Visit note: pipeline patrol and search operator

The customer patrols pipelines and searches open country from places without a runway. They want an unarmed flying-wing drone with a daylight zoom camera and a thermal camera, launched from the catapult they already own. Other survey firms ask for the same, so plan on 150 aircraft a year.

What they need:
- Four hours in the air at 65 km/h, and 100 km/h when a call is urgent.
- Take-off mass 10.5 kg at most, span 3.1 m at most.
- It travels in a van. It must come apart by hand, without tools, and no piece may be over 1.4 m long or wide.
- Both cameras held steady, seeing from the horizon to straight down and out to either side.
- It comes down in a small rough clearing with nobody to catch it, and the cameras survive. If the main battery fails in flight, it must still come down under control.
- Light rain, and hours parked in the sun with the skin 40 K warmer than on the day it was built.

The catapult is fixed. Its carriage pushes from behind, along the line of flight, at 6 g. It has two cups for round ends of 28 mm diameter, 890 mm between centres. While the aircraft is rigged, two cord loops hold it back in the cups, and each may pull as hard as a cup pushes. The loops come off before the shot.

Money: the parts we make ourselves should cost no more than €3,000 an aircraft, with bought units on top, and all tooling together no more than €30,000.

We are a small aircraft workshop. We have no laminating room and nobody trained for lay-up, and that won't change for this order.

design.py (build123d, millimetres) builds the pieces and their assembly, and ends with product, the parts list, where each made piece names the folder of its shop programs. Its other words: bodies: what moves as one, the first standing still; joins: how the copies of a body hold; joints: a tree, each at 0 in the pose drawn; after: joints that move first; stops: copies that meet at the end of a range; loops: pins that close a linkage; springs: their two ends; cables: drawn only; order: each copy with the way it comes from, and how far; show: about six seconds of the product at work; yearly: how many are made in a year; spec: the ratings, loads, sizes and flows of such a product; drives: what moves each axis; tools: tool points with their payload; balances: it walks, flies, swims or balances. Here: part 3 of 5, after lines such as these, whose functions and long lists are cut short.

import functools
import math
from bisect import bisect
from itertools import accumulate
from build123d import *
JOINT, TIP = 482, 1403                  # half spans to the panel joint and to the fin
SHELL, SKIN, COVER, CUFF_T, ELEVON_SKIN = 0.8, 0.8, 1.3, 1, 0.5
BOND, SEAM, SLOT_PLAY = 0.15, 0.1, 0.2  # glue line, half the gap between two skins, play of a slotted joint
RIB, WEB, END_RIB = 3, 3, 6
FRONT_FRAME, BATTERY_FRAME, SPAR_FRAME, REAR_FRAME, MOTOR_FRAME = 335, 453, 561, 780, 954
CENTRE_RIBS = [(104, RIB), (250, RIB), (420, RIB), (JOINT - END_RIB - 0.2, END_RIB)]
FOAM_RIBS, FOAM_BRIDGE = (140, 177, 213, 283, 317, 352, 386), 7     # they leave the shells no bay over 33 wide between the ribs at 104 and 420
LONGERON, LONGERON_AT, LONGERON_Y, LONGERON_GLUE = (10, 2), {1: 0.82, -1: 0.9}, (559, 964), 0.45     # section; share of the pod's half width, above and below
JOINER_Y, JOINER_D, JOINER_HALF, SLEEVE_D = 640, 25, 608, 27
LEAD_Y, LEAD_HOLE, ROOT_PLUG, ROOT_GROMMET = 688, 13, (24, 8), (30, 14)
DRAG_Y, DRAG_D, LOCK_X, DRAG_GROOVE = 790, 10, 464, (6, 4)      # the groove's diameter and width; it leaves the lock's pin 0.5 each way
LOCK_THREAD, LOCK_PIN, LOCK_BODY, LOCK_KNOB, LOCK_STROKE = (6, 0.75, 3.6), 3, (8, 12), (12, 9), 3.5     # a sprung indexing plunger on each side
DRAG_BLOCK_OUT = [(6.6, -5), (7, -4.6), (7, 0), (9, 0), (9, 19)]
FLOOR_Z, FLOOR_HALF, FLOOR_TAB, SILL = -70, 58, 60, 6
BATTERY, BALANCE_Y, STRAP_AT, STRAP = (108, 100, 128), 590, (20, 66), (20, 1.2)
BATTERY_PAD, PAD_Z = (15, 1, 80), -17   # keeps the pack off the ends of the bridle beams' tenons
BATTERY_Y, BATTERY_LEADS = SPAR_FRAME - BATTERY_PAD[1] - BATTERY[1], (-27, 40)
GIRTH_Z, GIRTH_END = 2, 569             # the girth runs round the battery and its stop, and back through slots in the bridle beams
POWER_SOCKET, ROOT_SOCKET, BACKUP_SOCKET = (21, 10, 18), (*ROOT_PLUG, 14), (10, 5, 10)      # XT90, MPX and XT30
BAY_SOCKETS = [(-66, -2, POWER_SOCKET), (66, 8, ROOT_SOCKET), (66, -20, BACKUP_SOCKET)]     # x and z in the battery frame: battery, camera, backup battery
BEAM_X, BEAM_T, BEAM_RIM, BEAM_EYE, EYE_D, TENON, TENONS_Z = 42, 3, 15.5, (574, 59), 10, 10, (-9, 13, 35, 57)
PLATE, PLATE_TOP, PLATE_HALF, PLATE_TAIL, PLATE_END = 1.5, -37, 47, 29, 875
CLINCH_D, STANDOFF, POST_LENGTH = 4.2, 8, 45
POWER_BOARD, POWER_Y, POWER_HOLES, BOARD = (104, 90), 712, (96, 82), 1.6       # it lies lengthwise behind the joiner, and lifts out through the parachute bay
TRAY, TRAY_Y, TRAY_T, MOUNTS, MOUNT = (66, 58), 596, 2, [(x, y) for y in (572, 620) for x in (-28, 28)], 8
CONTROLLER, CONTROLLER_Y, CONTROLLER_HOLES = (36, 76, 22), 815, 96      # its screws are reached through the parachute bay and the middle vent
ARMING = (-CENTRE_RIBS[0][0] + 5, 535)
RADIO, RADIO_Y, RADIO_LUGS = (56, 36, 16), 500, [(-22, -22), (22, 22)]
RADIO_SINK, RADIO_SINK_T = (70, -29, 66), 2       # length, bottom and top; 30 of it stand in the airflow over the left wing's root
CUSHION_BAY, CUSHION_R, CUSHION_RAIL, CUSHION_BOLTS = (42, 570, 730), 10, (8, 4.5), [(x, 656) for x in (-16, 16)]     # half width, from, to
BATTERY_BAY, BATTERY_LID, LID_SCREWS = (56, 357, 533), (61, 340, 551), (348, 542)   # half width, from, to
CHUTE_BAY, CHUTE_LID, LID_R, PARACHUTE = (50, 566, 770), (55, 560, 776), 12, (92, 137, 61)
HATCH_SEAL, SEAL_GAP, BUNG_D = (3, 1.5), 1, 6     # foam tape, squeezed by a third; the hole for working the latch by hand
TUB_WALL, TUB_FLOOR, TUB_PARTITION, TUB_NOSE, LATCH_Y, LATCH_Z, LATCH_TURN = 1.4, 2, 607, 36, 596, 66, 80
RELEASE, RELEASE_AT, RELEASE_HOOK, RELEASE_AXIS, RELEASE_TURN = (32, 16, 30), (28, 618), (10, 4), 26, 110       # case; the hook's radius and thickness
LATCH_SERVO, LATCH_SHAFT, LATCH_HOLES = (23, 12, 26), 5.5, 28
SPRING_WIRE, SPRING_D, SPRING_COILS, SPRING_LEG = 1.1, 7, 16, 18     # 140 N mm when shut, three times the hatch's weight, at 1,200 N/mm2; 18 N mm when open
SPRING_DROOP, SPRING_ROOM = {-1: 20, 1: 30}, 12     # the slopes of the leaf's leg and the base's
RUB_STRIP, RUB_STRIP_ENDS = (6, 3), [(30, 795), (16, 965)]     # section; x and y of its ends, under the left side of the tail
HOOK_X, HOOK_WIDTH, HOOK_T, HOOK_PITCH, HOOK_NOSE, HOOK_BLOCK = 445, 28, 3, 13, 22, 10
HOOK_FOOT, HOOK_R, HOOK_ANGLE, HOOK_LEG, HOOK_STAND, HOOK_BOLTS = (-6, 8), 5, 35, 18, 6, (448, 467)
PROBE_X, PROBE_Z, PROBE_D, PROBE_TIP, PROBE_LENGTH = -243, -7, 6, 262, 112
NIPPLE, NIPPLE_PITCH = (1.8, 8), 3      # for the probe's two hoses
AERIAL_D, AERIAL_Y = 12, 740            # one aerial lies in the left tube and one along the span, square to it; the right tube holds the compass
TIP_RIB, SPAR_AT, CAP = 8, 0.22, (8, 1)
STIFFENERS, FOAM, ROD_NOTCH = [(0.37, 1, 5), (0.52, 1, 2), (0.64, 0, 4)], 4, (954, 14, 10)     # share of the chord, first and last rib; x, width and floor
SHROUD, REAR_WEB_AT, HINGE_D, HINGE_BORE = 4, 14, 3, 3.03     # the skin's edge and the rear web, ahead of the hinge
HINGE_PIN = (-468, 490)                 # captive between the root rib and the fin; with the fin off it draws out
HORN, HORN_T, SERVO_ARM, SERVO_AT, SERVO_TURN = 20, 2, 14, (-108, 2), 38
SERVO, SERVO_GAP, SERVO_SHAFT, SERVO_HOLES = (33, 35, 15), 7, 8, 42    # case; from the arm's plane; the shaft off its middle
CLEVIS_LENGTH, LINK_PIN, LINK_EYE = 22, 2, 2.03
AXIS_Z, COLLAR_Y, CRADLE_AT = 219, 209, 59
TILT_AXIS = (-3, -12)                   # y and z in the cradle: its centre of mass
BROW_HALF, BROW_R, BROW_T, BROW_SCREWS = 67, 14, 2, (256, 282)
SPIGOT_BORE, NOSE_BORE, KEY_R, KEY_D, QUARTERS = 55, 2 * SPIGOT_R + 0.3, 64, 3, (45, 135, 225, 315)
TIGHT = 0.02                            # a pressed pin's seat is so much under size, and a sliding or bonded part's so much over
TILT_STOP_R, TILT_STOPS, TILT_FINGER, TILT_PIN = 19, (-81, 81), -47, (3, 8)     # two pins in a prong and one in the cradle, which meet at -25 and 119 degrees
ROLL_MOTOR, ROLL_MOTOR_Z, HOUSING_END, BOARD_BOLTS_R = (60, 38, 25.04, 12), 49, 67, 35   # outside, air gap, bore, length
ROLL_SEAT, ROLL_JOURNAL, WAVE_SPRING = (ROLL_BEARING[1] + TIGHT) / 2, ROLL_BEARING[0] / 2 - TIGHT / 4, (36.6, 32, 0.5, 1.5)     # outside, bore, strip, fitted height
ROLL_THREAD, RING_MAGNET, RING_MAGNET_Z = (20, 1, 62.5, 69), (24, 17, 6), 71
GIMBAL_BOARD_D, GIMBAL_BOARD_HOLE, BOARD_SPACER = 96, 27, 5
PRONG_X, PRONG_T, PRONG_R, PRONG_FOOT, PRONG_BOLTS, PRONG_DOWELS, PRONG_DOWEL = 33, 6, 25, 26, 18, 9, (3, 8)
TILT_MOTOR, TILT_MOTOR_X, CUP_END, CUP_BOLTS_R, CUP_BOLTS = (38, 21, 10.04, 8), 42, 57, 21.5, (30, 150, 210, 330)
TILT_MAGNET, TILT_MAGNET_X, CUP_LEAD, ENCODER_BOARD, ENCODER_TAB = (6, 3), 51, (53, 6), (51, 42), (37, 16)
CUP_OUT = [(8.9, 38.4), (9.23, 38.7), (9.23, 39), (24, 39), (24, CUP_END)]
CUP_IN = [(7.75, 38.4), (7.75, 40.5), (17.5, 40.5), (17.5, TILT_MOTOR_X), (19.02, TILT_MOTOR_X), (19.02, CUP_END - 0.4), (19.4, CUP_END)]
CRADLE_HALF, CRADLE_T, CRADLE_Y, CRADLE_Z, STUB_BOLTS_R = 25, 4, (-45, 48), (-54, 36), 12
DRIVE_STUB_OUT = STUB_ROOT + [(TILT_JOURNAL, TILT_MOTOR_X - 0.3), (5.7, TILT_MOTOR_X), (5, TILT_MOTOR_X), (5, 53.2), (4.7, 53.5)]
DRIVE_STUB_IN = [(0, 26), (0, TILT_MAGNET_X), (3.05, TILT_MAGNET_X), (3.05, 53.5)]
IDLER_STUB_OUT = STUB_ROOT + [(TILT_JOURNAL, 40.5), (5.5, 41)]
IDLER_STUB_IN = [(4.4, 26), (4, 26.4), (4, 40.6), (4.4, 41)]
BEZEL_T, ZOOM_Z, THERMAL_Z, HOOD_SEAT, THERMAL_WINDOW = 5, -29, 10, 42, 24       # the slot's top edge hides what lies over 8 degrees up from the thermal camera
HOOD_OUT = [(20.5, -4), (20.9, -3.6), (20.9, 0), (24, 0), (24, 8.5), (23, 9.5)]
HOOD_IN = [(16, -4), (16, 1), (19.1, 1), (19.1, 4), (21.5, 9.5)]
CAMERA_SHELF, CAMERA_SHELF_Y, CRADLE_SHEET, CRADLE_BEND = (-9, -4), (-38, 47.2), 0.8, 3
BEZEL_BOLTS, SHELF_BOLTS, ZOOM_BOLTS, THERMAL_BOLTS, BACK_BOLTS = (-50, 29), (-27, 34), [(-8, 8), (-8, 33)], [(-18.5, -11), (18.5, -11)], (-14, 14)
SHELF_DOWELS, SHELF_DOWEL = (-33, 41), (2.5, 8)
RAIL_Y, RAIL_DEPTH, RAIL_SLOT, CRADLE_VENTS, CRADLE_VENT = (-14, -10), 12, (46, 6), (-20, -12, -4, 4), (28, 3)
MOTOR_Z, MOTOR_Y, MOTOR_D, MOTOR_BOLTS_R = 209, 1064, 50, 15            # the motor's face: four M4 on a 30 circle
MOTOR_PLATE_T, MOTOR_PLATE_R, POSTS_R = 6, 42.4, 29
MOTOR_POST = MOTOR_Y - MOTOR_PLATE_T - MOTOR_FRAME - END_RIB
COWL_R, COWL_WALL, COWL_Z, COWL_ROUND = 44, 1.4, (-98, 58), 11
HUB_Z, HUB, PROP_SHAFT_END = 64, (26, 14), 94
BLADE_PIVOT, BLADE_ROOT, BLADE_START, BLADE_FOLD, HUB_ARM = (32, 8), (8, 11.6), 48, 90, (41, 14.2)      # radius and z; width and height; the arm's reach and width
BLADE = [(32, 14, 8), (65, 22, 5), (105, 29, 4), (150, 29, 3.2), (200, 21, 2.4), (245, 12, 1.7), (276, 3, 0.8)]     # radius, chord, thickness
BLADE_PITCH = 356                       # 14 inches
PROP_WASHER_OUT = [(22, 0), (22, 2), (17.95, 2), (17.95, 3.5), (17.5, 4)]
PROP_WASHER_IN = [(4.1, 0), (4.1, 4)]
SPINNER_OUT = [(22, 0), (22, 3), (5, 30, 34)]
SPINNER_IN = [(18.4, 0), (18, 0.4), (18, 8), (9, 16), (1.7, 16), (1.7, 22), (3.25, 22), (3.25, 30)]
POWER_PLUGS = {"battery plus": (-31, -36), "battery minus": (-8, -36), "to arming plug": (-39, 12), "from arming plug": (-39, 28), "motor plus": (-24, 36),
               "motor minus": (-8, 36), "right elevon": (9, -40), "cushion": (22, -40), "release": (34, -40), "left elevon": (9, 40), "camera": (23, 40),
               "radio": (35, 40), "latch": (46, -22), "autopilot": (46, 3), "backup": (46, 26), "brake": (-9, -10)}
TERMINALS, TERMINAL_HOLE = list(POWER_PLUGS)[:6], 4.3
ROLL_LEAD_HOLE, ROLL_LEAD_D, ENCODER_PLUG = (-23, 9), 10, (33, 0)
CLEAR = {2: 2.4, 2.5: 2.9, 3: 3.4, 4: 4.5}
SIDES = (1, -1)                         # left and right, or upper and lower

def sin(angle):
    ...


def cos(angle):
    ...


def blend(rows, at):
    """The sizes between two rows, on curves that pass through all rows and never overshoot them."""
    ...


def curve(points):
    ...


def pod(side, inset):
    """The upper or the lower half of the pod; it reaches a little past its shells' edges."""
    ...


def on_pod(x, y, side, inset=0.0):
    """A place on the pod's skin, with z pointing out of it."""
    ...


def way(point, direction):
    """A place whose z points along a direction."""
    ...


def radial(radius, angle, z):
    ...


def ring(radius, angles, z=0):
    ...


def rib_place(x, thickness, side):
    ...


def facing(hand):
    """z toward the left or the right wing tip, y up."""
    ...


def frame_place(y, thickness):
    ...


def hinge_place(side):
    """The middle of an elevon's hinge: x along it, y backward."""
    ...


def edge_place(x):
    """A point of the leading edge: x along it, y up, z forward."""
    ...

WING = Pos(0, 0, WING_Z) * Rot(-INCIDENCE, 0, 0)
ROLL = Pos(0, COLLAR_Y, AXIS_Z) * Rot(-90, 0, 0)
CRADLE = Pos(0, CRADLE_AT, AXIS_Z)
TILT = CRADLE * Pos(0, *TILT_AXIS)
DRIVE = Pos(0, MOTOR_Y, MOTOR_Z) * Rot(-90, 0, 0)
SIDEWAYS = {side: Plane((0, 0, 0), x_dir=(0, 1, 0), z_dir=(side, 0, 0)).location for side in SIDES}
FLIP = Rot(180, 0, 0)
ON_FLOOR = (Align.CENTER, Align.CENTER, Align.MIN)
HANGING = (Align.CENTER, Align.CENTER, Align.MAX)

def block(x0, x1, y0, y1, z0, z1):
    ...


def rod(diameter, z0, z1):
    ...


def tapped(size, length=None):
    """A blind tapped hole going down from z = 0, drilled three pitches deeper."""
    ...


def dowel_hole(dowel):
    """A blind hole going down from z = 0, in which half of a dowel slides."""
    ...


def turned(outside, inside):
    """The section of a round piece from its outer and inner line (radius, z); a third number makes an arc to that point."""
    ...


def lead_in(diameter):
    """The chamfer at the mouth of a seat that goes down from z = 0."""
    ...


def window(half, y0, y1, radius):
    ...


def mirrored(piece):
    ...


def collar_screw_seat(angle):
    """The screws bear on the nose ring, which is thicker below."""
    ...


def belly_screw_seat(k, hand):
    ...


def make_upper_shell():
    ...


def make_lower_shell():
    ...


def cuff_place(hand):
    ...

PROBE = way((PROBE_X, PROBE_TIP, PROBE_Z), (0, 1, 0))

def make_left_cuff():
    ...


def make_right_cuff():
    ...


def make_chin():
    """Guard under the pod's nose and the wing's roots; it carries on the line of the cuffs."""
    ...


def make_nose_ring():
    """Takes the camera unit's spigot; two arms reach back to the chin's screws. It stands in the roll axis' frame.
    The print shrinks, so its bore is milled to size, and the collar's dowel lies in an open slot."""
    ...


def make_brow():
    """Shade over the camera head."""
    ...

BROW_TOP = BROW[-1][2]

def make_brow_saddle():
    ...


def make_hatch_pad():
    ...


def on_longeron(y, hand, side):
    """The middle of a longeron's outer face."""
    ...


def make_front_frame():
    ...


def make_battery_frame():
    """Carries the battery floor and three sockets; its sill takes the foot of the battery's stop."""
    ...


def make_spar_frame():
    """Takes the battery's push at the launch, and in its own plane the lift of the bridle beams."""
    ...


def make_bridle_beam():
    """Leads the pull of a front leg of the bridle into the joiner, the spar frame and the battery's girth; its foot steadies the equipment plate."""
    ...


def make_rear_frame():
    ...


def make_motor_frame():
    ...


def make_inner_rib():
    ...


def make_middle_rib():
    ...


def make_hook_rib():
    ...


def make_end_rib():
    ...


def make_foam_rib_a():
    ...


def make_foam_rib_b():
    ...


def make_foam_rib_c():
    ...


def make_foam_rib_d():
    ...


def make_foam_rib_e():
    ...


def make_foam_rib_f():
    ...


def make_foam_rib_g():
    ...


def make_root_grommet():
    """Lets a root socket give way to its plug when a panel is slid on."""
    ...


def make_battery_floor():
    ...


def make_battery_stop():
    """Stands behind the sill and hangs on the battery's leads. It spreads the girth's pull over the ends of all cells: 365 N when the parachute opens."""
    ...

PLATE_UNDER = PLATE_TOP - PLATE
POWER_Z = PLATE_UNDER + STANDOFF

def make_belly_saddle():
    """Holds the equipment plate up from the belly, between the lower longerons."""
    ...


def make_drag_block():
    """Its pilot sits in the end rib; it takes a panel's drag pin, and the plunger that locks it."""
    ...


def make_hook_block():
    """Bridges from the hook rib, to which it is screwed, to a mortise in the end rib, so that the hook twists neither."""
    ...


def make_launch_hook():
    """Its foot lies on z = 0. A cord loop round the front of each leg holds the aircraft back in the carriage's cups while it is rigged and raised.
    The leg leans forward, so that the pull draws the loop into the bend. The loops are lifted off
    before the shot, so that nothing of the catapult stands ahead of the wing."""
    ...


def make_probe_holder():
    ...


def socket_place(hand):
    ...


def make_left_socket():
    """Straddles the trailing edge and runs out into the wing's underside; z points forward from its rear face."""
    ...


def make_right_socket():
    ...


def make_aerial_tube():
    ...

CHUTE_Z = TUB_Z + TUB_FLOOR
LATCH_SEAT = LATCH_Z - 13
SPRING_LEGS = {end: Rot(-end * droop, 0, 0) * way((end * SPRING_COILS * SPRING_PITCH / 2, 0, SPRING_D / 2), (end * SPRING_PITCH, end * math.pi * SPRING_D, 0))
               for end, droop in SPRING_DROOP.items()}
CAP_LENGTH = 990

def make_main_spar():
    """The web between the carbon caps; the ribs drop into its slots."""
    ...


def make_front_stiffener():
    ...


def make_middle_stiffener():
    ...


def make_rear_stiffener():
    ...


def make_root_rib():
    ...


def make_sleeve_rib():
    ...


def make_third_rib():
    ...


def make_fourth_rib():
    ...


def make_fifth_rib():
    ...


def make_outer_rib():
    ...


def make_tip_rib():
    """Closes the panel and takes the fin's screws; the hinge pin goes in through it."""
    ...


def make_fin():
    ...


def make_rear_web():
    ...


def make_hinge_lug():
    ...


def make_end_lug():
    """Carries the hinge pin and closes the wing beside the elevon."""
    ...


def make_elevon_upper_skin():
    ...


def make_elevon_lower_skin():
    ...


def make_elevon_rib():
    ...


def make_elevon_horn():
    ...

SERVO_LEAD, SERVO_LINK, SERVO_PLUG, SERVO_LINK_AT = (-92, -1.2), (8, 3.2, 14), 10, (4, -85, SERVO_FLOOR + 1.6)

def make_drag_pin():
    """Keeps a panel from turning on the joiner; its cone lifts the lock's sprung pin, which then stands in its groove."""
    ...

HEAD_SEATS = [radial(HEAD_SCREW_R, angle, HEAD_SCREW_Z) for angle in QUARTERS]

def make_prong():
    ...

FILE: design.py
def make_tilt_motor_cup():
    with BuildPart() as cup:
        revolve(turned(CUP_OUT, CUP_IN))
        with Locations(*ring(CUP_BOLTS_R, CUP_BOLTS)):
            add(rod(CLEAR[2.5], PRONG_X + PRONG_T, CUP_END), mode=Mode.SUBTRACT)
        add(radial(0, 0, CUP_LEAD[0]) * rod(CUP_LEAD[1], 10, 30), mode=Mode.SUBTRACT)
    return cup.part


STUB_BOLTS = ring(STUB_BOLTS_R, (60, 180, 300))
STUB_FACE, COUNTERSINK = CRADLE_HALF + CRADLE_T + 3, 6.72    # ISO 10642 M3


def stub(outside, inside):
    with BuildPart() as shaft:
        revolve(turned(outside, inside))
        with Locations(*[(x, y, STUB_FACE) for x, y, _ in STUB_BOLTS]):
            CounterSinkHole(CLEAR[3] / 2, COUNTERSINK / 2, 3, 90)
    return shaft.part


def make_drive_stub():
    return stub(DRIVE_STUB_OUT, DRIVE_STUB_IN)


def make_idler_stub():
    return stub(IDLER_STUB_OUT, IDLER_STUB_IN)


BEZEL_MIDDLE, SHELF_MIDDLE = CRADLE_Y[0] + BEZEL_T / 2, sum(CAMERA_SHELF) / 2
CRADLE_SCREWS = [(BEZEL_MIDDLE, z) for z in BEZEL_BOLTS] + [(y, SHELF_MIDDLE) for y in SHELF_BOLTS]
CRADLE_POCKET, STUB_PILOT, WINDOW_SEAT = 3, 12, 2.5
BEZEL_TAPS = [way((hand * CRADLE_HALF, z, -BEZEL_T / 2), (hand, 0, 0)) for hand in SIDES for z in BEZEL_BOLTS]
SHELF_T = CAMERA_SHELF[1] - CAMERA_SHELF[0]
SHELF_TAPS = [way((hand * CRADLE_HALF, y, SHELF_T / 2), (hand, 0, 0)) for hand in SIDES for y in SHELF_BOLTS]
SHELF_TAPS += [way((x, CAMERA_SHELF_Y[1], SHELF_T / 2), (0, 1, 0)) for x in BACK_BOLTS]
SHELF_SOCKETS = [way((hand * CRADLE_HALF, y, SHELF_T / 2), (hand, 0, 0)) for hand in SIDES for y in SHELF_DOWELS]
CRADLE_DOWELS = [(y, SHELF_MIDDLE) for y in SHELF_DOWELS]
SIDE_STUB_BOLTS, SIDE_STOP = ([(TILT_AXIS[0] + y, TILT_AXIS[1] + z) for y, z, _ in places] for places in (STUB_BOLTS, ring(TILT_STOP_R, [TILT_FINGER])))


def make_cradle_side():
    """Two dowels in the shelf bring its stub in line with the other side's."""
    (y0, y1), (z0, z1) = CRADLE_Y, CRADLE_Z
    with BuildPart() as side:
        with BuildSketch() as outline:
            Polygon((y0 - 1, z0), (RAIL_Y[0], z0), (RAIL_Y[1], z0 - RAIL_DEPTH), (y1, z0 - RAIL_DEPTH), (y1, z1), (y0 - 1, z1), align=None)
            fillet([v for v in outline.vertices() if v.X > y0 and v.Y < 0], CRADLE_BEND + CRADLE_SHEET)
            fillet(outline.vertices().sort_by_distance((y1, z1, 0))[0], 8)      # clears the slot's top when the cameras look back
            with Locations(((RAIL_Y[1] + y1) / 2, z0 - RAIL_DEPTH / 2)):
                SlotOverall(*RAIL_SLOT, mode=Mode.SUBTRACT)
            for places, diameter in (([TILT_AXIS], STUB_PILOT), (SIDE_STUB_BOLTS, 3), (CRADLE_SCREWS, CLEAR[2.5]), (SIDE_STOP, TILT_PIN[0] - TIGHT),
                                     (CRADLE_DOWELS, SHELF_DOWEL[0] - TIGHT)):
                with Locations(*places):
                    Circle(diameter / 2, mode=Mode.SUBTRACT)
        extrude(amount=CRADLE_T)
        with BuildSketch(Plane.XY.offset(CRADLE_T)):
            for left, right, below, above in ((y0 + 6, -20, -11, -2), (-17.5, 14.5, -29, 5), (17, y1 - 3, -11, -2)):
                add([Pos((left + right) / 2, 0) * window((right - left) / 2, low, high, 4) for low, high in ((z0 + 3, below), (above, z1 - 3))])
        extrude(amount=-CRADLE_POCKET, mode=Mode.SUBTRACT)
    return side.part


def make_bezel():
    """The cradle's front, with z pointing the way the cameras look."""
    with BuildPart() as bezel:
        with BuildSketch():
            with Locations((0, sum(CRADLE_Z) / 2)):
                Rectangle(2 * CRADLE_HALF, CRADLE_Z[1] - CRADLE_Z[0])
            with Locations((0, ZOOM_Z)):
                Circle(HOOD_SEAT / 2, mode=Mode.SUBTRACT)
        extrude(amount=-BEZEL_T)
        with Locations((0, THERMAL_Z, 0)):
            CounterBoreHole(THERMAL_WINDOW / 2 - 2, THERMAL_WINDOW / 2 + 0.1, WINDOW_SEAT)
        add(Pos(0, ZOOM_Z) * lead_in(HOOD_SEAT), mode=Mode.SUBTRACT)
        with Locations(*BEZEL_TAPS):
            add(tapped(2.5), mode=Mode.SUBTRACT)
    return bezel.part


def make_lens_hood():
    with BuildPart() as hood:
        revolve(turned(HOOD_OUT, HOOD_IN))
    return hood.part


def make_camera_shelf():
    y0, y1 = CAMERA_SHELF_Y
    with BuildPart() as shelf:
        with BuildSketch():
            Polygon((-CRADLE_HALF, y0), (CRADLE_HALF, y0), (CRADLE_HALF, y1), (-CRADLE_HALF, y1), align=None)
            with Locations(*[(hand * CRADLE_HALF, 10) for hand in SIDES]):
                RectangleRounded(14, 28, 4, mode=Mode.SUBTRACT)
            add(window(13, y0 + 4, -2, 4), mode=Mode.SUBTRACT)
            with Locations(*ZOOM_BOLTS):
                Circle(CLEAR[2.5] / 2, mode=Mode.SUBTRACT)
            with Locations(*THERMAL_BOLTS):
                Circle(2.5 / 2, mode=Mode.SUBTRACT)
        extrude(amount=SHELF_T)
        with Locations(*SHELF_TAPS):
            add(tapped(2.5), mode=Mode.SUBTRACT)
        with Locations(*SHELF_SOCKETS):
            add(dowel_hole(SHELF_DOWEL), mode=Mode.SUBTRACT)
    return shelf.part


CRADLE_COVER_HALF, CRADLE_COVER_FRONT = CRADLE_HALF - 0.2, CRADLE_Y[0] + BEZEL_T + 0.3


def make_cradle_cover():
    (z0, z1), y0, y1, half = CRADLE_Z, CRADLE_COVER_FRONT, CRADLE_Y[1], CRADLE_SHEET / 2
    with BuildPart() as cover:
        with BuildSketch(Plane.YZ):
            with BuildLine():
                FilletPolyline((y0, z0 + half), (y1 - half, z0 + half), (y1 - half, z1 - half), (y0, z1 - half), radius=CRADLE_BEND + half)
            trace(line_width=CRADLE_SHEET)
        extrude(amount=CRADLE_COVER_HALF, both=True)
        add([way((x, y1, SHELF_MIDDLE), (0, 1, 0)) * rod(CLEAR[2.5], -2, 1) for x in BACK_BOLTS], mode=Mode.SUBTRACT)
        with BuildSketch(Plane.XY.offset(z0)):
            with Locations(*[(0, y) for y in CRADLE_VENTS]):
                SlotOverall(*CRADLE_VENT)
        extrude(amount=CRADLE_SHEET, mode=Mode.SUBTRACT)
    return cover.part


# ---------------------------------------------------------------- drive
MOTOR_WINDOWS_R, MOTOR_WINDOW, POST_D = 28, 17, 8
COWL_TAPS, COWL_TAP = [radial(MOTOR_PLATE_R, angle, -MOTOR_PLATE_T / 2) for angle in QUARTERS], 5.5


def make_motor_plate():
    with BuildPart() as plate:
        with BuildSketch():
            Circle(MOTOR_PLATE_R)
            Circle(6, mode=Mode.SUBTRACT)
            with Locations(*ring(MOTOR_BOLTS_R, QUARTERS), *ring(POSTS_R, QUARTERS)):
                Circle(CLEAR[4] / 2, mode=Mode.SUBTRACT)
            with PolarLocations(MOTOR_WINDOWS_R, 4):
                Circle(MOTOR_WINDOW / 2, mode=Mode.SUBTRACT)
        extrude(amount=-MOTOR_PLATE_T)
        with Locations(*COWL_TAPS):
            add(tapped(3, COWL_TAP), mode=Mode.SUBTRACT)
    return plate.part


def make_motor_post():
    with BuildPart() as post:
        Cylinder(POST_D / 2, MOTOR_POST, align=ON_FLOOR)
        with Locations(Pos(0, 0, MOTOR_POST), FLIP):
            add(tapped(4), mode=Mode.SUBTRACT)
    return post.part


COWL_SEATS = [radial(COWL_R, angle, -MOTOR_PLATE_T / 2) for angle in QUARTERS]


def make_cowl():
    """The propeller draws the pod's cooling air out through its open end."""
    (front, rear), middle = COWL_Z, COWL_R - COWL_WALL / 2
    with BuildPart() as cowl:
        with BuildSketch(Plane.XZ):
            with BuildLine():
                FilletPolyline((middle, front), (middle, rear - 8), (COWL_R - 9, rear - 0.5), radius=COWL_ROUND)
            trace(line_width=COWL_WALL)
        revolve()
        add([seat * rod(CLEAR[3], -3, 1) for seat in COWL_SEATS], mode=Mode.SUBTRACT)
    return cowl.part


def make_propeller_washer():
    with BuildPart() as washer:
        revolve(turned(PROP_WASHER_OUT, PROP_WASHER_IN))
    return washer.part


def make_spinner():
    with BuildPart() as spinner:
        revolve(turned(SPINNER_OUT, SPINNER_IN))
    return spinner.part


# ---------------------------------------------------------------- circuit boards, bare
def make_power_board():
    with BuildPart() as board:
        with BuildSketch():
            RectangleRounded(*POWER_BOARD, 3)
            with GridLocations(*POWER_HOLES, 2, 2):
                Circle(1.6, mode=Mode.SUBTRACT)
            with Locations(*[POWER_PLUGS[name] for name in TERMINALS]):
                Circle(TERMINAL_HOLE / 2, mode=Mode.SUBTRACT)
        extrude(amount=BOARD)
    return board.part


def make_gimbal_board():
    with BuildPart() as board:
        with BuildSketch():
            Circle(GIMBAL_BOARD_D / 2)
            Circle(GIMBAL_BOARD_HOLE / 2, mode=Mode.SUBTRACT)
            with Locations(ROLL_LEAD_HOLE):
                Circle(ROLL_LEAD_D / 2, mode=Mode.SUBTRACT)
            with Locations(*ring(BOARD_BOLTS_R, QUARTERS)):
                Circle(1.6, mode=Mode.SUBTRACT)
        extrude(amount=BOARD)
    return board.part


def make_encoder_board():
    """Also the lid of the tilt motor's cup; its parts face the magnet, and its plug stands on a tab outside the cup."""
    with BuildPart() as board:
        with BuildSketch():
            Circle(ENCODER_BOARD[0] / 2)
            Rectangle(*ENCODER_BOARD, mode=Mode.INTERSECT)
            RectangleRounded(*ENCODER_TAB, 2, align=(Align.MIN, Align.CENTER))
            with Locations(*ring(CUP_BOLTS_R, CUP_BOLTS)):
                Circle(1.35, mode=Mode.SUBTRACT)
        extrude(amount=BOARD)
    return board.part


# ---------------------------------------------------------------- standard parts
@functools.cache
def make_screw(kind, size, length):
    """ISO 4762 cap, ISO 7380 button, ISO 10642 countersunk and pan-head tapping screws."""
    r = size / 2
    head = {"cap": {2.5: [(2.25, 0), (2.25, 2.5)], 3: [(2.75, 0), (2.75, 3)], 4: [(3.5, 0), (3.5, 4)]},
            "button": {3: [(2.85, 0), (2.85, 0.3), (1.2, 1.65, 3)], 4: [(3.8, 0), (3.8, 0.35), (1.6, 2.2, 4)]},
            "countersunk": {3: [(3.36, 0)]},
            "tapping": {2.2: [(2.1, 0), (2.1, 1), (1.4, 1.83)]}}[kind][size]
    top, neck = head[-1][1], -1.86 if kind == "countersunk" else 0
    with BuildPart() as screw:
        revolve(turned([(r - 0.12 * size, -length), (r, -length + 0.12 * size), (r, neck), *head], [(0, -length), (0, top)]))
        with BuildSketch(Plane.XY.offset(top)):
            RegularPolygon(0.35 * size, 6)
        extrude(amount=-0.4 * size, mode=Mode.SUBTRACT)
    return screw.part


@functools.cache
def make_tube(outside, bore, z0, z1):
    """Washers, spacers, inserts, bearing rings, motor rings, magnets, rods and carbon tube."""
    with BuildPart() as tube:
        with BuildSketch(Plane.XY.offset(z0)):
            Circle(outside / 2)
            if bore:
                Circle(bore / 2, mode=Mode.SUBTRACT)
        extrude(amount=z1 - z0)
    return tube.part


@functools.cache
def make_dowel(diameter, length):
    with BuildPart() as dowel:
        Cylinder(diameter / 2, length, align=ON_FLOOR)
        chamfer(dowel.edges().filter_by(GeomType.CIRCLE), diameter / 10)
    return dowel.part


def make_hinge_pin():
    """Its point finds the bores of lugs and ribs."""
    tip, end = HINGE_PIN
    with BuildPart() as pin:
        revolve(turned([(0.5, tip), (HINGE_D / 2, tip + 4), (HINGE_D / 2, end)], [(0, tip), (0, end)]))
    return pin.part


def make_wave_spring():
    """Three waves; it is drawn 0.05 into the land and into the bearing."""
    outside, bore, strip, height = WAVE_SPRING
    swing = (height + 0.1 - strip) / 2
    rims = [Edge.make_spline([(d / 2 * cos(a), d / 2 * sin(a), swing * (1 + cos(3 * a)) - 0.05) for a in range(0, 360, 10)], periodic=True) for d in (outside, bore)]
    with BuildPart() as spring:
        extrude(Face.make_surface_from_curves(*rims), amount=strip, dir=(0, 0, 1))
    return spring.part


def make_lock_nut(size):
    """ISO 10511."""
    across_flats, hexagon, height = {4: (7, 3.2, 5), 8: (13, 6.8, 9.2)}[size]
    with BuildPart() as nut:
        with BuildSketch():
            RegularPolygon(across_flats / 2, 6, major_radius=False)
        extrude(amount=hexagon)
        Cylinder(across_flats / 2 - 0.5, height, align=ON_FLOOR)
        Hole(size / 2)
    return nut.part


def make_wing_lock():
    """The plunger's body, whose shoulder lies on z = 0; its spring is inside."""
    (size, _, length), (across_flats, height) = LOCK_THREAD, LOCK_BODY
    with BuildPart() as body:
        with BuildSketch():
            RegularPolygon(across_flats / 2, 6, major_radius=False)
        extrude(amount=height)
        Cylinder(size / 2, length, align=HANGING)
        Hole(LOCK_PIN / 2 + 0.03)
    return body.part


def make_lock_pin():
    (knob, high), top, tip, r = LOCK_KNOB, LOCK_BODY[1], DRAG_GROOVE[0] / 2 + 0.1 - DRAG_BLOCK_OUT[-1][0], LOCK_PIN / 2
    with BuildPart() as pin:
        revolve(turned([(r - 0.3, tip), (r, tip + 0.3), (r, top), (4, top), (4, top + high - 5), (knob / 2, top + high - 3), (knob / 2, top + high - 1), (knob / 2 - 1, top + high)],
                       [(0, tip), (0, top + high)]))
    return pin.part


def make_ring_nut():
    with BuildPart() as nut:
        with BuildSketch():
            Circle(16)
            Circle(ROLL_THREAD[0] / 2, mode=Mode.SUBTRACT)
            with PolarLocations(16, 4):
                Rectangle(4, 4, mode=Mode.SUBTRACT)
        extrude(amount=6)
    return nut.part


def make_clinch_nut():
    with BuildPart() as nut:
        Cylinder(3.15, 1.5, align=ON_FLOOR)
        Cylinder(CLINCH_D / 2, 0.9, align=HANGING)
        Hole(1.5)
    return nut.part


def pillar(length, tapped_depth, across_flats=None):
    """An M3 stud below and an M3 thread above."""
    with BuildPart() as post:
        with BuildSketch():
            RegularPolygon(across_flats / 2, 6, major_radius=False) if across_flats else Circle(4)
        extrude(amount=length)
        Cylinder(1.5, 5, align=HANGING)
        add(rod(3, length - tapped_depth, length), mode=Mode.SUBTRACT)
    return post.part


def make_tub_post():
    return pillar(POST_LENGTH, 5.5, across_flats=5.5)


def make_rubber_mount():
    return pillar(MOUNT, 3.5)


def make_spar_cap():
    with BuildPart() as cap:
        Box(CAP_LENGTH, CAP[1], CAP[0], align=(Align.MIN, Align.CENTER, Align.CENTER))
    return cap.part


def make_jam_nut():
    """ISO 4032 M3."""
    with BuildPart() as nut:
        with BuildSketch():
            RegularPolygon(5.5 / 2, 6, major_radius=False)
            Circle(1.5, mode=Mode.SUBTRACT)
        extrude(amount=2.4)
    return nut.part


def make_clevis():
    with BuildPart() as clevis:
        with BuildSketch(Plane.YZ):
            with Locations((5, 0)):
                SlotOverall(17, 5)
            Circle(LINK_PIN / 2, mode=Mode.SUBTRACT)
        extrude(amount=3, both=True)
        add(way((0, 0, 0), (0, 1, 0)) * rod(4.8, 11, CLEVIS_LENGTH))
        add(block(-1.2, 1.2, -5, 10, -4, 4), mode=Mode.SUBTRACT)
        add(way((0, 0, 0), (0, 1, 0)) * rod(3, 13, CLEVIS_LENGTH), mode=Mode.SUBTRACT)
    return clevis.part


def make_hatch_spring():
    """A torsion spring on the hinge pin; its legs lie in holes of the hinge's base and leaf."""
    start, end = (SPRING_LEGS[k].position for k in (-1, 1))
    turns = SPRING_COILS + sum(SPRING_DROOP.values()) / 360
    length = end.X - start.X
    coils = Plane((start.X, 0, 0), x_dir=(0, start.Y, start.Z), z_dir=(1, 0, 0)) * Edge.make_helix(length / turns, length, SPRING_D / 2, lefthand=True)
    front, rear = coils @ 0 - (coils % 0) * SPRING_LEG, coils @ 1 + (coils % 1) * SPRING_LEG
    path = Wire([Edge.make_line(front, coils @ 0), coils, Edge.make_line(coils @ 1, rear)])
    with BuildPart() as spring:
        with BuildSketch(Plane(front, z_dir=path % 0)):
            Circle(SPRING_WIRE / 2)
        sweep(path=path)
    return spring.part


def make_hatch_seal():
    """Lies on the shell round the bay; it is drawn as thick as it is when free."""
    (half, front, rear), (width, height) = CHUTE_LID, HATCH_SEAL
    outside, inside = pod(1, -height), pod(1, -0.02)
    band = window(half - 1, front + 1, rear - 1, LID_R - 1) - window(half - 1 - width, front + 1 + width, rear - 1 - width, LID_R - 1 - width)
    with BuildPart() as seal:
        add(outside)
        extrude(Pos(0, 0, 10) * band, amount=120, mode=Mode.INTERSECT)
        add(inside, mode=Mode.SUBTRACT)
    return seal.part


def make_hatch_bung():
    r = BUNG_D / 2
    with BuildPart() as bung:
        revolve(turned([(r - 0.5, -3.5), (r, -2.5), (r, 0), (r + 2, 0), (r + 1, 1.2)], [(0, -3.5), (0, 1.2)]))
    return bung.part


def longeron(side):
    """A straight strip, sprung to the left side of the pod."""
    (width, thickness), (front, rear) = LONGERON, LONGERON_Y
    corners = [(-width / 2, 0, 0), (width / 2, 0, 0), (width / 2, 0, -thickness), (-width / 2, 0, -thickness)]
    return Solid.make_loft([on_longeron(front + (rear - front) * k / 15, 1, side) * Wire.make_polygon(corners) for k in range(16)])


def make_left_upper_longeron():
    return longeron(1)


def make_left_lower_longeron():
    return longeron(-1)


def make_right_upper_longeron():
    return mirrored(longeron(1))


def make_right_lower_longeron():
    return mirrored(longeron(-1))


def make_rubbing_strip():
    (width, height), (front, rear) = RUB_STRIP, RUB_STRIP_ENDS
    corners = [(-width / 2, 0, 0), (width / 2, 0, 0), (width / 4, 0, height), (-width / 4, 0, height)]
    places = [on_pod(*[a + (b - a) * k / 12 for a, b in zip(front, rear)], -1, -BOND) for k in range(13)]
    return Solid.make_loft([place * Wire.make_polygon(corners) for place in places])


def make_girth():
    (width, thickness), half = STRAP, BATTERY[0] / 2 + STRAP[1]
    with BuildPart() as girth:
        with BuildSketch():
            add(window(half + thickness, BATTERY_Y - WEB - thickness, GIRTH_END + thickness, 1.5))
            with Locations((0, (BATTERY_Y - WEB + GIRTH_END) / 2)):
                Rectangle(2 * half, GIRTH_END - BATTERY_Y + WEB, mode=Mode.SUBTRACT)
        extrude(amount=width / 2, both=True)
    return girth.part


def make_strap():
    width, thickness = STRAP
    with BuildPart() as strap:
        with BuildSketch(Plane.XZ):
            with Locations((0, (BATTERY[2] - WEB) / 2)):
                RectangleRounded(BATTERY[0] + 2 * thickness, BATTERY[2] + WEB + 2 * thickness, 1.5)
                Rectangle(BATTERY[0], BATTERY[2] + WEB, mode=Mode.SUBTRACT)
        extrude(amount=width / 2, both=True)
    return strap.part


# ---------------------------------------------------------------- bought units, drawn from outside
def unit(size, radius, sockets=()):
    """A case that stands on z = 0, with its sockets (place, size) let into it."""
    with BuildPart() as case:
        with BuildSketch():
            RectangleRounded(*size[:2], radius)
        extrude(amount=size[2])
        for place, opening in sockets:
            with Locations(place):
                Box(*opening, mode=Mode.SUBTRACT)
    return case.part


def make_battery():
    """Its cells lie flat and swell upward, where there is room; it is lifted by the loop on its top."""
    with BuildPart() as pack:
        Box(*BATTERY, align=ON_FLOOR)
        fillet(pack.edges().filter_by(Axis.Y), 8)
        with BuildSketch(Plane.XZ):
            with Locations((0, BATTERY[2])):
                RectangleRounded(80, 20, 9)
                RectangleRounded(77, 17, 7.5, mode=Mode.SUBTRACT)
        extrude(amount=8, both=True)
    return pack.part


def make_battery_pad():
    with BuildPart() as pad:
        Box(*BATTERY_PAD, align=(Align.CENTER, Align.MAX, Align.MIN))
    return pad.part


def make_backup_battery():
    return unit((50, 28, 14), 4)


def make_autopilot():
    return unit((44, 58, 16), 4, [((0, 29, 10), (30, 6, 5)), ((22, 0, 10), (6, 40, 5)), ((-22, 0, 10), (6, 40, 5))])


def make_radio():
    lugs = [(-y, z) for y, z in RADIO_LUGS]
    case = unit(RADIO, 3, [((-28, 0, 8), (6, 24, 5)), ((10, 12, 16), (10, 6, 6))])
    with BuildPart() as radio:
        add(case)
        with BuildSketch():
            with Locations(*[(x, 0.85 * y) for x, y in lugs]):
                SlotOverall(16, 9, rotation=90)
            with Locations(*lugs):
                Circle(CLEAR[3] / 2, mode=Mode.SUBTRACT)
        extrude(amount=2)
    return radio.part


def make_receiver():
    return unit((14, 32, 9), 1.5, [((0, -16, 5), (8, 6, 4))])


def make_satellite_receiver():
    return unit((38, 34, 12), 8, [((-19, 0, 4), (6, 10, 4))])


def make_airspeed_sensor():
    return unit((24, 18, 12), 2, [((12, 0, 7), (6, 8, 4))])


def make_video_module():
    return unit((12, 32, 26), 1.5, [((-6, -11, 12), (4, 7, 4))])


def make_gyro():
    return unit((12, 16, 5), 1, [((-2, -8, 3), (6, 4, 2.4))])


def make_airspeed_probe():
    with BuildPart() as probe:
        Cylinder(PROBE_D / 2, PROBE_LENGTH, align=ON_FLOOR)
        add(rod(2.5, 0, PROBE_LENGTH - 6), mode=Mode.SUBTRACT)
        with GridLocations(NIPPLE_PITCH, 0, 2, 1):
            add(rod(NIPPLE[0], PROBE_LENGTH, PROBE_LENGTH + NIPPLE[1]))
    return probe.part


def make_parachute():
    with BuildPart() as pack:
        Box(*PARACHUTE, align=ON_FLOOR)
        chamfer(pack.edges().filter_by(Axis.Y).group_by(Axis.Z)[0], 12)
        fillet(pack.edges().filter_by(Axis.Y).group_by(Axis.Z)[-1], 28)
    return pack.part


RELEASE_SHAFT = way((0, 0, RELEASE_AXIS), (0, 1, 0))


def make_canopy_release():
    """Flies where the bridle's three legs meet, and holds the canopy's riser."""
    radius, thickness = RELEASE_HOOK
    blank = unit(RELEASE, 3, [((0, 0, RELEASE_AXIS), (2 * radius + 1, thickness + 0.2, 2 * radius + 1))])
    with BuildPart() as case:
        add(blank)
        add(RELEASE_SHAFT * rod(4.1, -6.1, 6.1), mode=Mode.SUBTRACT)
    return case.part


def make_release_hook():
    """The riser lies in its slot, which is round about the shaft, so that the canopy's pull can't turn it."""
    radius, thickness = RELEASE_HOOK
    with BuildPart() as hook:
        with BuildSketch(Plane.XZ.offset(-thickness / 2)):
            with Locations((0, RELEASE_AXIS)):
                Circle(radius)
                SlotArc(Edge.make_circle(6, start_angle=80, end_angle=RELEASE_TURN + 100), 3, mode=Mode.SUBTRACT)
            with Locations(Pos(0, RELEASE_AXIS) * Rot(0, 0, RELEASE_TURN + 90) * Pos(radius, 0)):
                Rectangle(8, 6, mode=Mode.SUBTRACT)
        extrude(amount=thickness)
        add(RELEASE_SHAFT * rod(4, -6, 6))
    return hook.part


def make_landing_cushion():
    """Packed, in its tray, which hangs under the equipment plate by two rails."""
    (half, front, rear), (width, height), belly = CUSHION_BAY, CUSHION_RAIL, pod(-1, SHELL + BOND)
    with BuildPart() as pack:
        extrude(Pos(0, 0, PLATE_UNDER - height) * window(half - 2, front + 2, rear - 2, CUSHION_R - 2), amount=-60)
        add(belly, mode=Mode.INTERSECT)
        with Locations(*[(x, (front + rear) / 2, PLATE_UNDER) for x, _ in CUSHION_BOLTS]):
            Box(width, rear - front - 8, height, align=HANGING)
        add([Pos(x, y, PLATE_UNDER) * rod(3, -8, 0) for x, y in CUSHION_BOLTS], mode=Mode.SUBTRACT)
    return pack.part


def make_motor_controller():
    width, length, height = CONTROLLER
    with BuildPart() as controller:
        with BuildSketch():
            RectangleRounded(width, length, 3)
            SlotOverall(CONTROLLER_HOLES + 10, 12, rotation=90)
            with GridLocations(0, CONTROLLER_HOLES, 1, 2):
                Circle(CLEAR[3] / 2, mode=Mode.SUBTRACT)
        extrude(amount=2)
        with BuildSketch():
            RectangleRounded(width, length, 3)
        extrude(amount=height)
        with Locations((0, 0, height)), GridLocations(5, 0, 6, 1):
            Box(3, length, 10, mode=Mode.SUBTRACT)
    return controller.part


def socket_body(size, tongue):
    return unit(size, 1.5, [((0, 0, size[2]), (tongue[0] + 0.1, tongue[1] + 0.1, 2 * tongue[2] + 1))])


def plug_body(size, tongue):
    with BuildPart() as plug:
        add(unit(size, 1.5))
        Box(*tongue, align=HANGING)
        chamfer(plug.edges().group_by(Axis.Z)[0], tongue[1] / 5)
    return plug.part


POWER_TONGUE, ROOT_TONGUE, BACKUP_TONGUE, SERVO_TONGUE = (18, 7, 9), (20, 5, 6), (7.6, 3, 5), (6, 1.8, 5)


def make_power_socket():
    return socket_body(POWER_SOCKET, POWER_TONGUE)


def make_power_plug():
    return plug_body((*POWER_SOCKET[:2], 16), POWER_TONGUE)


def make_root_socket():
    return socket_body(ROOT_SOCKET, ROOT_TONGUE)


def make_root_plug():
    return plug_body((*ROOT_PLUG, 12), ROOT_TONGUE)


def make_backup_socket():
    return socket_body(BACKUP_SOCKET, BACKUP_TONGUE)


def make_backup_plug():
    return plug_body(BACKUP_SOCKET, BACKUP_TONGUE)


def make_servo_socket():
    return socket_body(SERVO_LINK, SERVO_TONGUE)


def make_servo_plug():
    return plug_body((*SERVO_LINK[:2], SERVO_PLUG), SERVO_TONGUE)


def make_elevon_servo():
    """Its shaft lies on the x axis, and the arm in the plane x = 0."""
    length, width, height = SERVO
    with BuildPart() as case:
        with Locations((SERVO_GAP + length / 2, -SERVO_SHAFT, 0)):
            Box(length, width, height)
            fillet(case.edges().filter_by(Axis.X), 2)
            Box(11, SERVO_HOLES + 6, 2)
            with GridLocations(0, SERVO_HOLES, 1, 2):
                Hole(1.25)
        add(SIDEWAYS[1] * rod(6.1, 0, SERVO_GAP + 8), mode=Mode.SUBTRACT)
    return case.part


def make_elevon_servo_arm():
    with BuildPart() as arm:
        with BuildSketch(Plane.YZ):
            with Locations((0, SERVO_ARM / 2)):
                SlotOverall(SERVO_ARM + 6, 6, rotation=90)
            Circle(5)
            with Locations((0, SERVO_ARM)):
                Circle(LINK_PIN / 2 + 0.02, mode=Mode.SUBTRACT)
        extrude(amount=1, both=True)
        add([SIDEWAYS[1] * rod(10, 0, SERVO_GAP - 0.1), SIDEWAYS[1] * rod(6, 0, SERVO_GAP + 7.9)])
    return arm.part


def make_latch_servo():
    """Its shaft lies on the z axis, and its lugs' underside on z = 0."""
    length, width, height = LATCH_SERVO
    with BuildPart() as case:
        with Locations((LATCH_SHAFT, 0, 8)):
            Box(length, width, height, align=HANGING)
        with Locations((LATCH_SHAFT, 0, 0)):
            Box(LATCH_HOLES + 5, width, 1.5, align=ON_FLOOR)
            with GridLocations(LATCH_HOLES, 0, 2, 1):
                Hole(1.25)
        add(rod(5.1, 0, 9), mode=Mode.SUBTRACT)
    return case.part


def make_latch_arm():
    rise = LATCH_Z - LATCH_SEAT
    with BuildPart() as arm:
        with BuildSketch():
            with Locations((0, -7)):
                SlotOverall(21, 7, rotation=90)
        extrude(amount=2.5)
        add([rod(7, 8.1 - rise, 0), rod(5, 0.1 - rise, 0)])
        add(block(-0.5, 0.5, -2.5, 2.5, 1, 3), mode=Mode.SUBTRACT)      # for a screwdriver, which turns the servo back when it has no supply
    return arm.part


def make_zoom_camera():
    """It hangs under the shelf, and stands in the cradle's frame."""
    with BuildPart() as camera:
        add(block(-18, 18, -27, 39, CAMERA_SHELF[0] - 41, CAMERA_SHELF[0]))
        add(way((0, 0, ZOOM_Z), (0, -1, 0)) * rod(30, 27, 43))
        add(way((0, 0, ZOOM_Z), (0, -1, 0)) * rod(24, 41.5, 44), mode=Mode.SUBTRACT)
        add([Pos(x, y, CAMERA_SHELF[0]) * rod(2.5, -7, 0) for x, y in ZOOM_BOLTS], mode=Mode.SUBTRACT)
    return camera.part


def make_thermal_camera():
    top, y = CAMERA_SHELF[1], THERMAL_BOLTS[0][1]
    with BuildPart() as camera:
        add([block(-14, 14, y - 14, y + 14, top, top + 28), block(-22, 22, y - 4, y + 4, top, top + 2)])
        add(way((0, 0, THERMAL_Z), (0, -1, 0)) * rod(19, -y, 41))
        add([Pos(x, y, top) * rod(CLEAR[2.5], 0, 3) for x, y in THERMAL_BOLTS], mode=Mode.SUBTRACT)
    return camera.part


def make_motor_stator():
    with BuildPart() as stator:
        revolve(turned([(MOTOR_D / 2, 0), (MOTOR_D / 2, 10), (21, 10), (21, 50)], [(4.03, 0), (4.03, 50)]))
        with Locations(*ring(MOTOR_BOLTS_R, QUARTERS)):
            add(rod(4, 0, 8), mode=Mode.SUBTRACT)
    return stator.part


def make_motor_rotor():
    r = MOTOR_D / 2
    with BuildPart() as rotor:
        revolve(turned([(5.5, -2), (5.5, -0.1), (4, -0.1), (4, 50.1), (21.4, 50.1), (21.4, 10.5), (r, 10.5), (r, 53), (r - 3, 56), (15, 56), (15, HUB_Z),
                        (4, HUB_Z), (4, PROP_SHAFT_END)], [(0, -2), (0, PROP_SHAFT_END)]))
        add(rod(3, PROP_SHAFT_END - 10, PROP_SHAFT_END), mode=Mode.SUBTRACT)
    return rotor.part

BLADE_HINGES = [Rot(0, 0, turn) * way((BLADE_PIVOT[0], 0, BLADE_PIVOT[1]), (0, 1, 0)) for turn in (0, 180)]


def make_propeller_hub():
    """The floor of each fork stops the blade when it is out, and the fork's end wall when it is folded."""
    (radius, z), (width, height), (reach, arm) = BLADE_PIVOT, BLADE_ROOT, HUB_ARM
    with BuildPart() as hub:
        Box(2 * reach, arm, HUB[1], align=ON_FLOOR)
        chamfer(hub.edges().filter_by(Axis.Y).group_by(Axis.Z)[-1], 4)
        Cylinder(HUB[0] / 2, HUB[1], align=ON_FLOOR)
        Hole(4.02)
        add([block(end * (radius - height / 2 - 0.05), end * reach, -width / 2 - 0.1, width / 2 + 0.1, z - height / 2 - 0.05, HUB[1]) for end in SIDES], mode=Mode.SUBTRACT)
        add([hinge * rod(4.05, -arm, arm) for hinge in BLADE_HINGES], mode=Mode.SUBTRACT)
    return hub.part


def make_propeller_blade():
    """It pushes when it turns anticlockwise as seen from behind, which also tightens the hub's nut."""
    (pivot, z), (width, height) = BLADE_PIVOT, BLADE_ROOT

    def section(radius, chord, thickness):
        angle = math.degrees(math.atan2(BLADE_PITCH, 2 * math.pi * radius))
        plane = Plane((radius, 0, z), x_dir=(0, cos(angle), -sin(angle)), z_dir=(1, 0, 0))
        return Wire([curve([plane.from_local_coords((side * chord / 2 * cos(a), side * thickness / 2 * sin(a), 0)) for a in range(0, 181, 30)]) for side in SIDES])

    vane = Solid.make_loft([section(r, *blend(BLADE, r)) for r in range(BLADE_START, BLADE[-1][0] + 1, 12)])
    with BuildPart() as blade:
        with BuildSketch(Plane.XZ):
            with Locations((pivot, z)):
                Circle(height / 2)
                Rectangle(BLADE_START + 2 - pivot, height, align=(Align.MIN, Align.CENTER))
                Circle(2.03, mode=Mode.SUBTRACT)
        extrude(amount=width / 2, both=True)
        add(vane)
    return blade.part


# ---------------------------------------------------------------- where the copies stand
HINGES = [WING * hinge_place(hand) for hand in SIDES]
EDGES = [WING * edge_place(hand * HOOK_X) * Pos(0, 0, HOOK_STAND) for hand in SIDES]
ARM_PIN, HORN_PIN = (0, SERVO_AT[0], SERVO_AT[1] + SERVO_ARM), (0, 0, HORN)
ROD_LEAN = Rot(math.degrees(math.atan2(HORN - ARM_PIN[2], -ARM_PIN[1])), 0, 0)
LEFT_CHEEK, RIGHT_CHEEK = (TILT * SIDEWAYS[hand] for hand in SIDES)
BEZEL = CRADLE * Pos(0, CRADLE_Y[0], 0) * Rot(90, 0, 0)
TRAY_Z, GIMBAL_Z = PLATE_TOP + MOUNT, HOUSING_END + BOARD_SPACER
POWER = Pos(0, POWER_Y, POWER_Z) * Rot(0, 0, -90)
POST_FOOT = -MOTOR_PLATE_T - MOTOR_POST
SOCKETS_Y = BATTERY_FRAME + WEB + 2
BATTERY_LINK, CAMERA_LINK, BACKUP_LINK = (WING * Pos(x, SOCKETS_Y, z) * Rot(90, 0, 0) * Rot(0, 0, 90) for x, z, _ in BAY_SOCKETS)
ARMING_LINK = WING * Pos(*ARMING, 12) * Rot(0, 0, 90)
SERVO_LINKS = [hinge * Pos(hand * SERVO_LINK_AT[0], *SERVO_LINK_AT[1:]) * facing(hand) for hand, hinge in zip(SIDES, HINGES)]
RECEIVER_Y, SENSOR_Y, SATELLITE_Y, BACKUP_Y, GYRO_AT = 476, 415, 316, 415, (-18, 36)
RADIO_X = CENTRE_RIBS[0][0] - RADIO_SINK_T
LOCKS = [WING * Pos(hand * LOCK_X, DRAG_Y, DRAG_BLOCK_OUT[-1][0]) for hand in SIDES]
RELEASE_PLACE, HUB_PLACE = WING * Pos(*RELEASE_AT, CHUTE_Z), DRIVE * Pos(0, 0, HUB_Z)
COLLAR_SCREWS = [WING * collar_screw_seat(angle) for angle in QUARTERS]
BELLY_SEATS = [WING * belly_screw_seat(k, hand) for k in (0, 1) for hand in SIDES]
BELLY_INSERTS = [seat * Pos(0, 0, -sunk) for seat, sunk in zip(BELLY_SEATS, (3.1, 3.1, 1.6, 1.6))]
PADS = [WING * on_pod(0, y, 1) * Pos(0, 0, -SHELL - 0.1) for y in LID_SCREWS]
HATCH_SCREWS = [WING * on_pod(0, y, 1) * Pos(0, 0, BOND + COVER + 0.06) for y in LID_SCREWS]
TILT_PIN_PLACES = ring(TILT_STOP_R, TILT_STOPS, CRADLE_HALF + CRADLE_T + 0.5) + ring(TILT_STOP_R, [-TILT_FINGER], PRONG_X - 0.5 - TILT_PIN[1])
HEAD_SCREWS = [ROLL * seat for seat in HEAD_SEATS]
COWL_SCREWS = [DRIVE * seat for seat in COWL_SEATS]

if __name__ == "__main__":
    inner_rib, middle_rib, hook_rib, end_rib = make_inner_rib(), make_middle_rib(), make_hook_rib(), make_end_rib()
    root_rib, sleeve_rib, third_rib = make_root_rib(), make_sleeve_rib(), make_third_rib()
    fourth_rib, fifth_rib, outer_rib, tip_rib = make_fourth_rib(), make_fifth_rib(), make_outer_rib(), make_tip_rib()
    fin, main_spar, spar_cap, rear_web = make_fin(), make_main_spar(), make_spar_cap(), make_rear_web()
    hinge_lug, end_lug, elevon_rib, elevon_horn = make_hinge_lug(), make_end_lug(), make_elevon_rib(), make_elevon_horn()
    elevon_upper_skin, elevon_lower_skin, clevis = make_elevon_upper_skin(), make_elevon_lower_skin(), make_clevis()
    elevon_servo, elevon_servo_arm, drag_pin, drag_block = make_elevon_servo(), make_elevon_servo_arm(), make_drag_pin(), make_drag_block()
    hook_block, launch_hook, aerial_tube, hatch_pad = make_hook_block(), make_launch_hook(), make_aerial_tube(), make_hatch_pad()
    root_socket, root_plug, power_socket, power_plug = make_root_socket(), make_root_plug(), make_power_socket(), make_power_plug()
    clinch_nut, tub_post, rubber_mount, strap = make_clinch_nut(), make_tub_post(), make_rubber_mount(), make_strap()
    prong, cradle_side, motor_post, bridle_beam, battery_pad = make_prong(), make_cradle_side(), make_motor_post(), make_bridle_beam(), make_battery_pad()
    front_stiffener, middle_stiffener, rear_stiffener = make_front_stiffener(), make_middle_stiffener(), make_rear_stiffener()
    root_grommet, hinge_pin, servo_socket, servo_plug = make_root_grommet(), make_hinge_pin(), make_servo_socket(), make_servo_plug()
    foam_rib_a, foam_rib_b, foam_rib_c, foam_rib_d = make_foam_rib_a(), make_foam_rib_b(), make_foam_rib_c(), make_foam_rib_d()
    foam_rib_e, foam_rib_f, foam_rib_g = make_foam_rib_e(), make_foam_rib_f(), make_foam_rib_g()
    wing_lock, lock_pin, propeller_blade, blade_nut = make_wing_lock(), make_lock_pin(), make_propeller_blade(), make_lock_nut(4)
    assembly = Compound(children=[
        WING * make_lower_shell(),  # Lower shell-1
        WING * make_upper_shell(),  # Upper shell-1
        WING * cuff_place(1) * make_left_cuff(),  # Left cuff-1
        WING * cuff_place(-1) * make_right_cuff(),  # Right cuff-1
        WING * make_chin(),  # Chin-1
        WING * make_rubbing_strip(),  # Rubbing strip-1
        ROLL * make_nose_ring(),  # Nose ring-1
        WING * make_belly_saddle(),  # Belly saddle-1
        *[place * make_tube(5, 4, -6, 0) for place in BELLY_INSERTS],  # Belly insert
        *[place * make_screw("button", 4, 10) for place in BELLY_SEATS],  # Belly screw
        Pos(0, 0, AXIS_Z) * make_brow(),  # Brow-1
        Pos(0, 0, AXIS_Z) * make_brow_saddle(),  # Brow saddle-1
        *[Pos(0, y, AXIS_Z + BROW_TOP - BROW_T - 0.2) * make_tube(4, 3, -4, 0) for y in BROW_SCREWS],  # Brow insert
        *[Pos(0, y, AXIS_Z + BROW_TOP + 0.12) * make_screw("button", 3, 6) for y in BROW_SCREWS],  # Brow screw
        WING * frame_place(FRONT_FRAME, WEB) * make_front_frame(),  # Front frame-1
        WING * frame_place(BATTERY_FRAME, WEB) * make_battery_frame(),  # Battery frame-1
        WING * frame_place(SPAR_FRAME, WEB) * make_spar_frame(),  # Spar frame-1
        WING * frame_place(REAR_FRAME, WEB) * make_rear_frame(),  # Rear frame-1
        Pos(0, 0, MOTOR_Z) * frame_place(MOTOR_FRAME, END_RIB) * make_motor_frame(),  # Motor frame-1
        *[WING * rib_place(*CENTRE_RIBS[0], hand) * inner_rib for hand in SIDES],  # Inner rib
        *[WING * rib_place(*CENTRE_RIBS[1], hand) * middle_rib for hand in SIDES],  # Middle rib
        *[WING * rib_place(*CENTRE_RIBS[2], hand) * hook_rib for hand in SIDES],  # Hook rib
        *[WING * rib_place(*CENTRE_RIBS[3], hand) * end_rib for hand in SIDES],  # End rib
        *[WING * rib_place(FOAM_RIBS[0], FOAM, hand) * foam_rib_a for hand in SIDES],  # Foam rib A
        *[WING * rib_place(FOAM_RIBS[1], FOAM, hand) * foam_rib_b for hand in SIDES],  # Foam rib B
        *[WING * rib_place(FOAM_RIBS[2], FOAM, hand) * foam_rib_c for hand in SIDES],  # Foam rib C
        *[WING * rib_place(FOAM_RIBS[3], FOAM, hand) * foam_rib_d for hand in SIDES],  # Foam rib D
        *[WING * rib_place(FOAM_RIBS[4], FOAM, hand) * foam_rib_e for hand in SIDES],  # Foam rib E
        *[WING * rib_place(FOAM_RIBS[5], FOAM, hand) * foam_rib_f for hand in SIDES],  # Foam rib F
        *[WING * rib_place(FOAM_RIBS[6], FOAM, hand) * foam_rib_g for hand in SIDES],  # Foam rib G
        WING * make_left_upper_longeron(),  # Left upper longeron-1
        WING * make_left_lower_longeron(),  # Left lower longeron-1
        WING * make_right_upper_longeron(),  # Right upper longeron-1
        WING * make_right_lower_longeron(),  # Right lower longeron-1
        WING * Pos(0, JOINER_Y, 0) * facing(1) * make_tube(JOINER_D, JOINER_D - 3, -JOINER_HALF, JOINER_HALF),  # Joiner-1
        *[WING * rib_place(BEAM_X, BEAM_T, hand) * bridle_beam for hand in SIDES],  # Bridle beam
        *[WING * Pos(hand * CENTRE_RIBS[3][0], DRAG_Y, 0) * facing(-hand) * drag_block for hand in SIDES],  # Drag block
        *[place * wing_lock for place in LOCKS],  # Wing lock
        *[place * lock_pin for place in LOCKS],  # Lock pin
        *[WING * Pos(hand * (JOINT - 14.2), LEAD_Y, 0) * facing(hand) * root_socket for hand in SIDES],  # Root socket
        *[WING * Pos(hand * CENTRE_RIBS[3][0], LEAD_Y, 0) * facing(hand) * root_grommet for hand in SIDES],  # Root grommet
        *[WING * Rot(0, 90 - 90 * hand, 0) * hook_block for hand in SIDES],  # Hook block
        *[WING * Pos(hand * CENTRE_RIBS[2][0], y, 0) * facing(-hand) * make_screw("button", 3, 10) for hand in SIDES for y in HOOK_BOLTS],  # Block screw
        *[edge * launch_hook for edge in EDGES],  # Launch hook
        *[edge * Pos(end * HOOK_PITCH / 2, 0, HOOK_T) * make_screw("button", 3, 8) for edge in EDGES for end in (-1, 1)],  # Hook screw
        WING * PROBE * Pos(0, 0, PROBE_LENGTH - 16) * make_probe_holder(),  # Probe holder-1
        WING * PROBE * make_airspeed_probe(),  # Airspeed probe-1
        socket_place(1) * make_left_socket(),  # Left socket-1
        socket_place(-1) * make_right_socket(),  # Right socket-1
        *[place * make_tube(AERIAL_D, 0, -75, 45) for place in (socket_place(1), WING * Pos(CENTRE_RIBS[1][0] + 16, AERIAL_Y, 0) * facing(1))],  # Aerial
        socket_place(-1) * make_tube(AERIAL_D, 0, 5, 45),  # Compass-1
        *[socket_place(hand) * FLIP * aerial_tube for hand in SIDES],  # Aerial tube

        WING * Pos(0, 0, FLOOR_Z) * make_battery_floor(),  # Battery floor-1
        WING * Pos(0, BATTERY_Y + BATTERY[1] / 2, FLOOR_Z + WEB) * make_battery(),  # Battery-1
        *[WING * Pos(hand * (BEAM_X + BEAM_T / 2), SPAR_FRAME, PAD_Z) * battery_pad for hand in SIDES],  # Battery pad
        *[WING * Pos(0, BATTERY_Y + y, FLOOR_Z + WEB) * strap for y in STRAP_AT],  # Battery strap
        WING * frame_place(BATTERY_Y - WEB, WEB) * make_battery_stop(),  # Battery stop-1
        WING * Pos(0, 0, GIRTH_Z) * make_girth(),  # Battery girth-1
        BATTERY_LINK * power_socket,  # Power socket-1
        BATTERY_LINK * Pos(0, 0, POWER_SOCKET[2]) * power_plug,  # Battery plug-1
        ARMING_LINK * power_socket,  # Arming socket-1
        ARMING_LINK * Pos(0, 0, POWER_SOCKET[2]) * power_plug,  # Arming plug-1
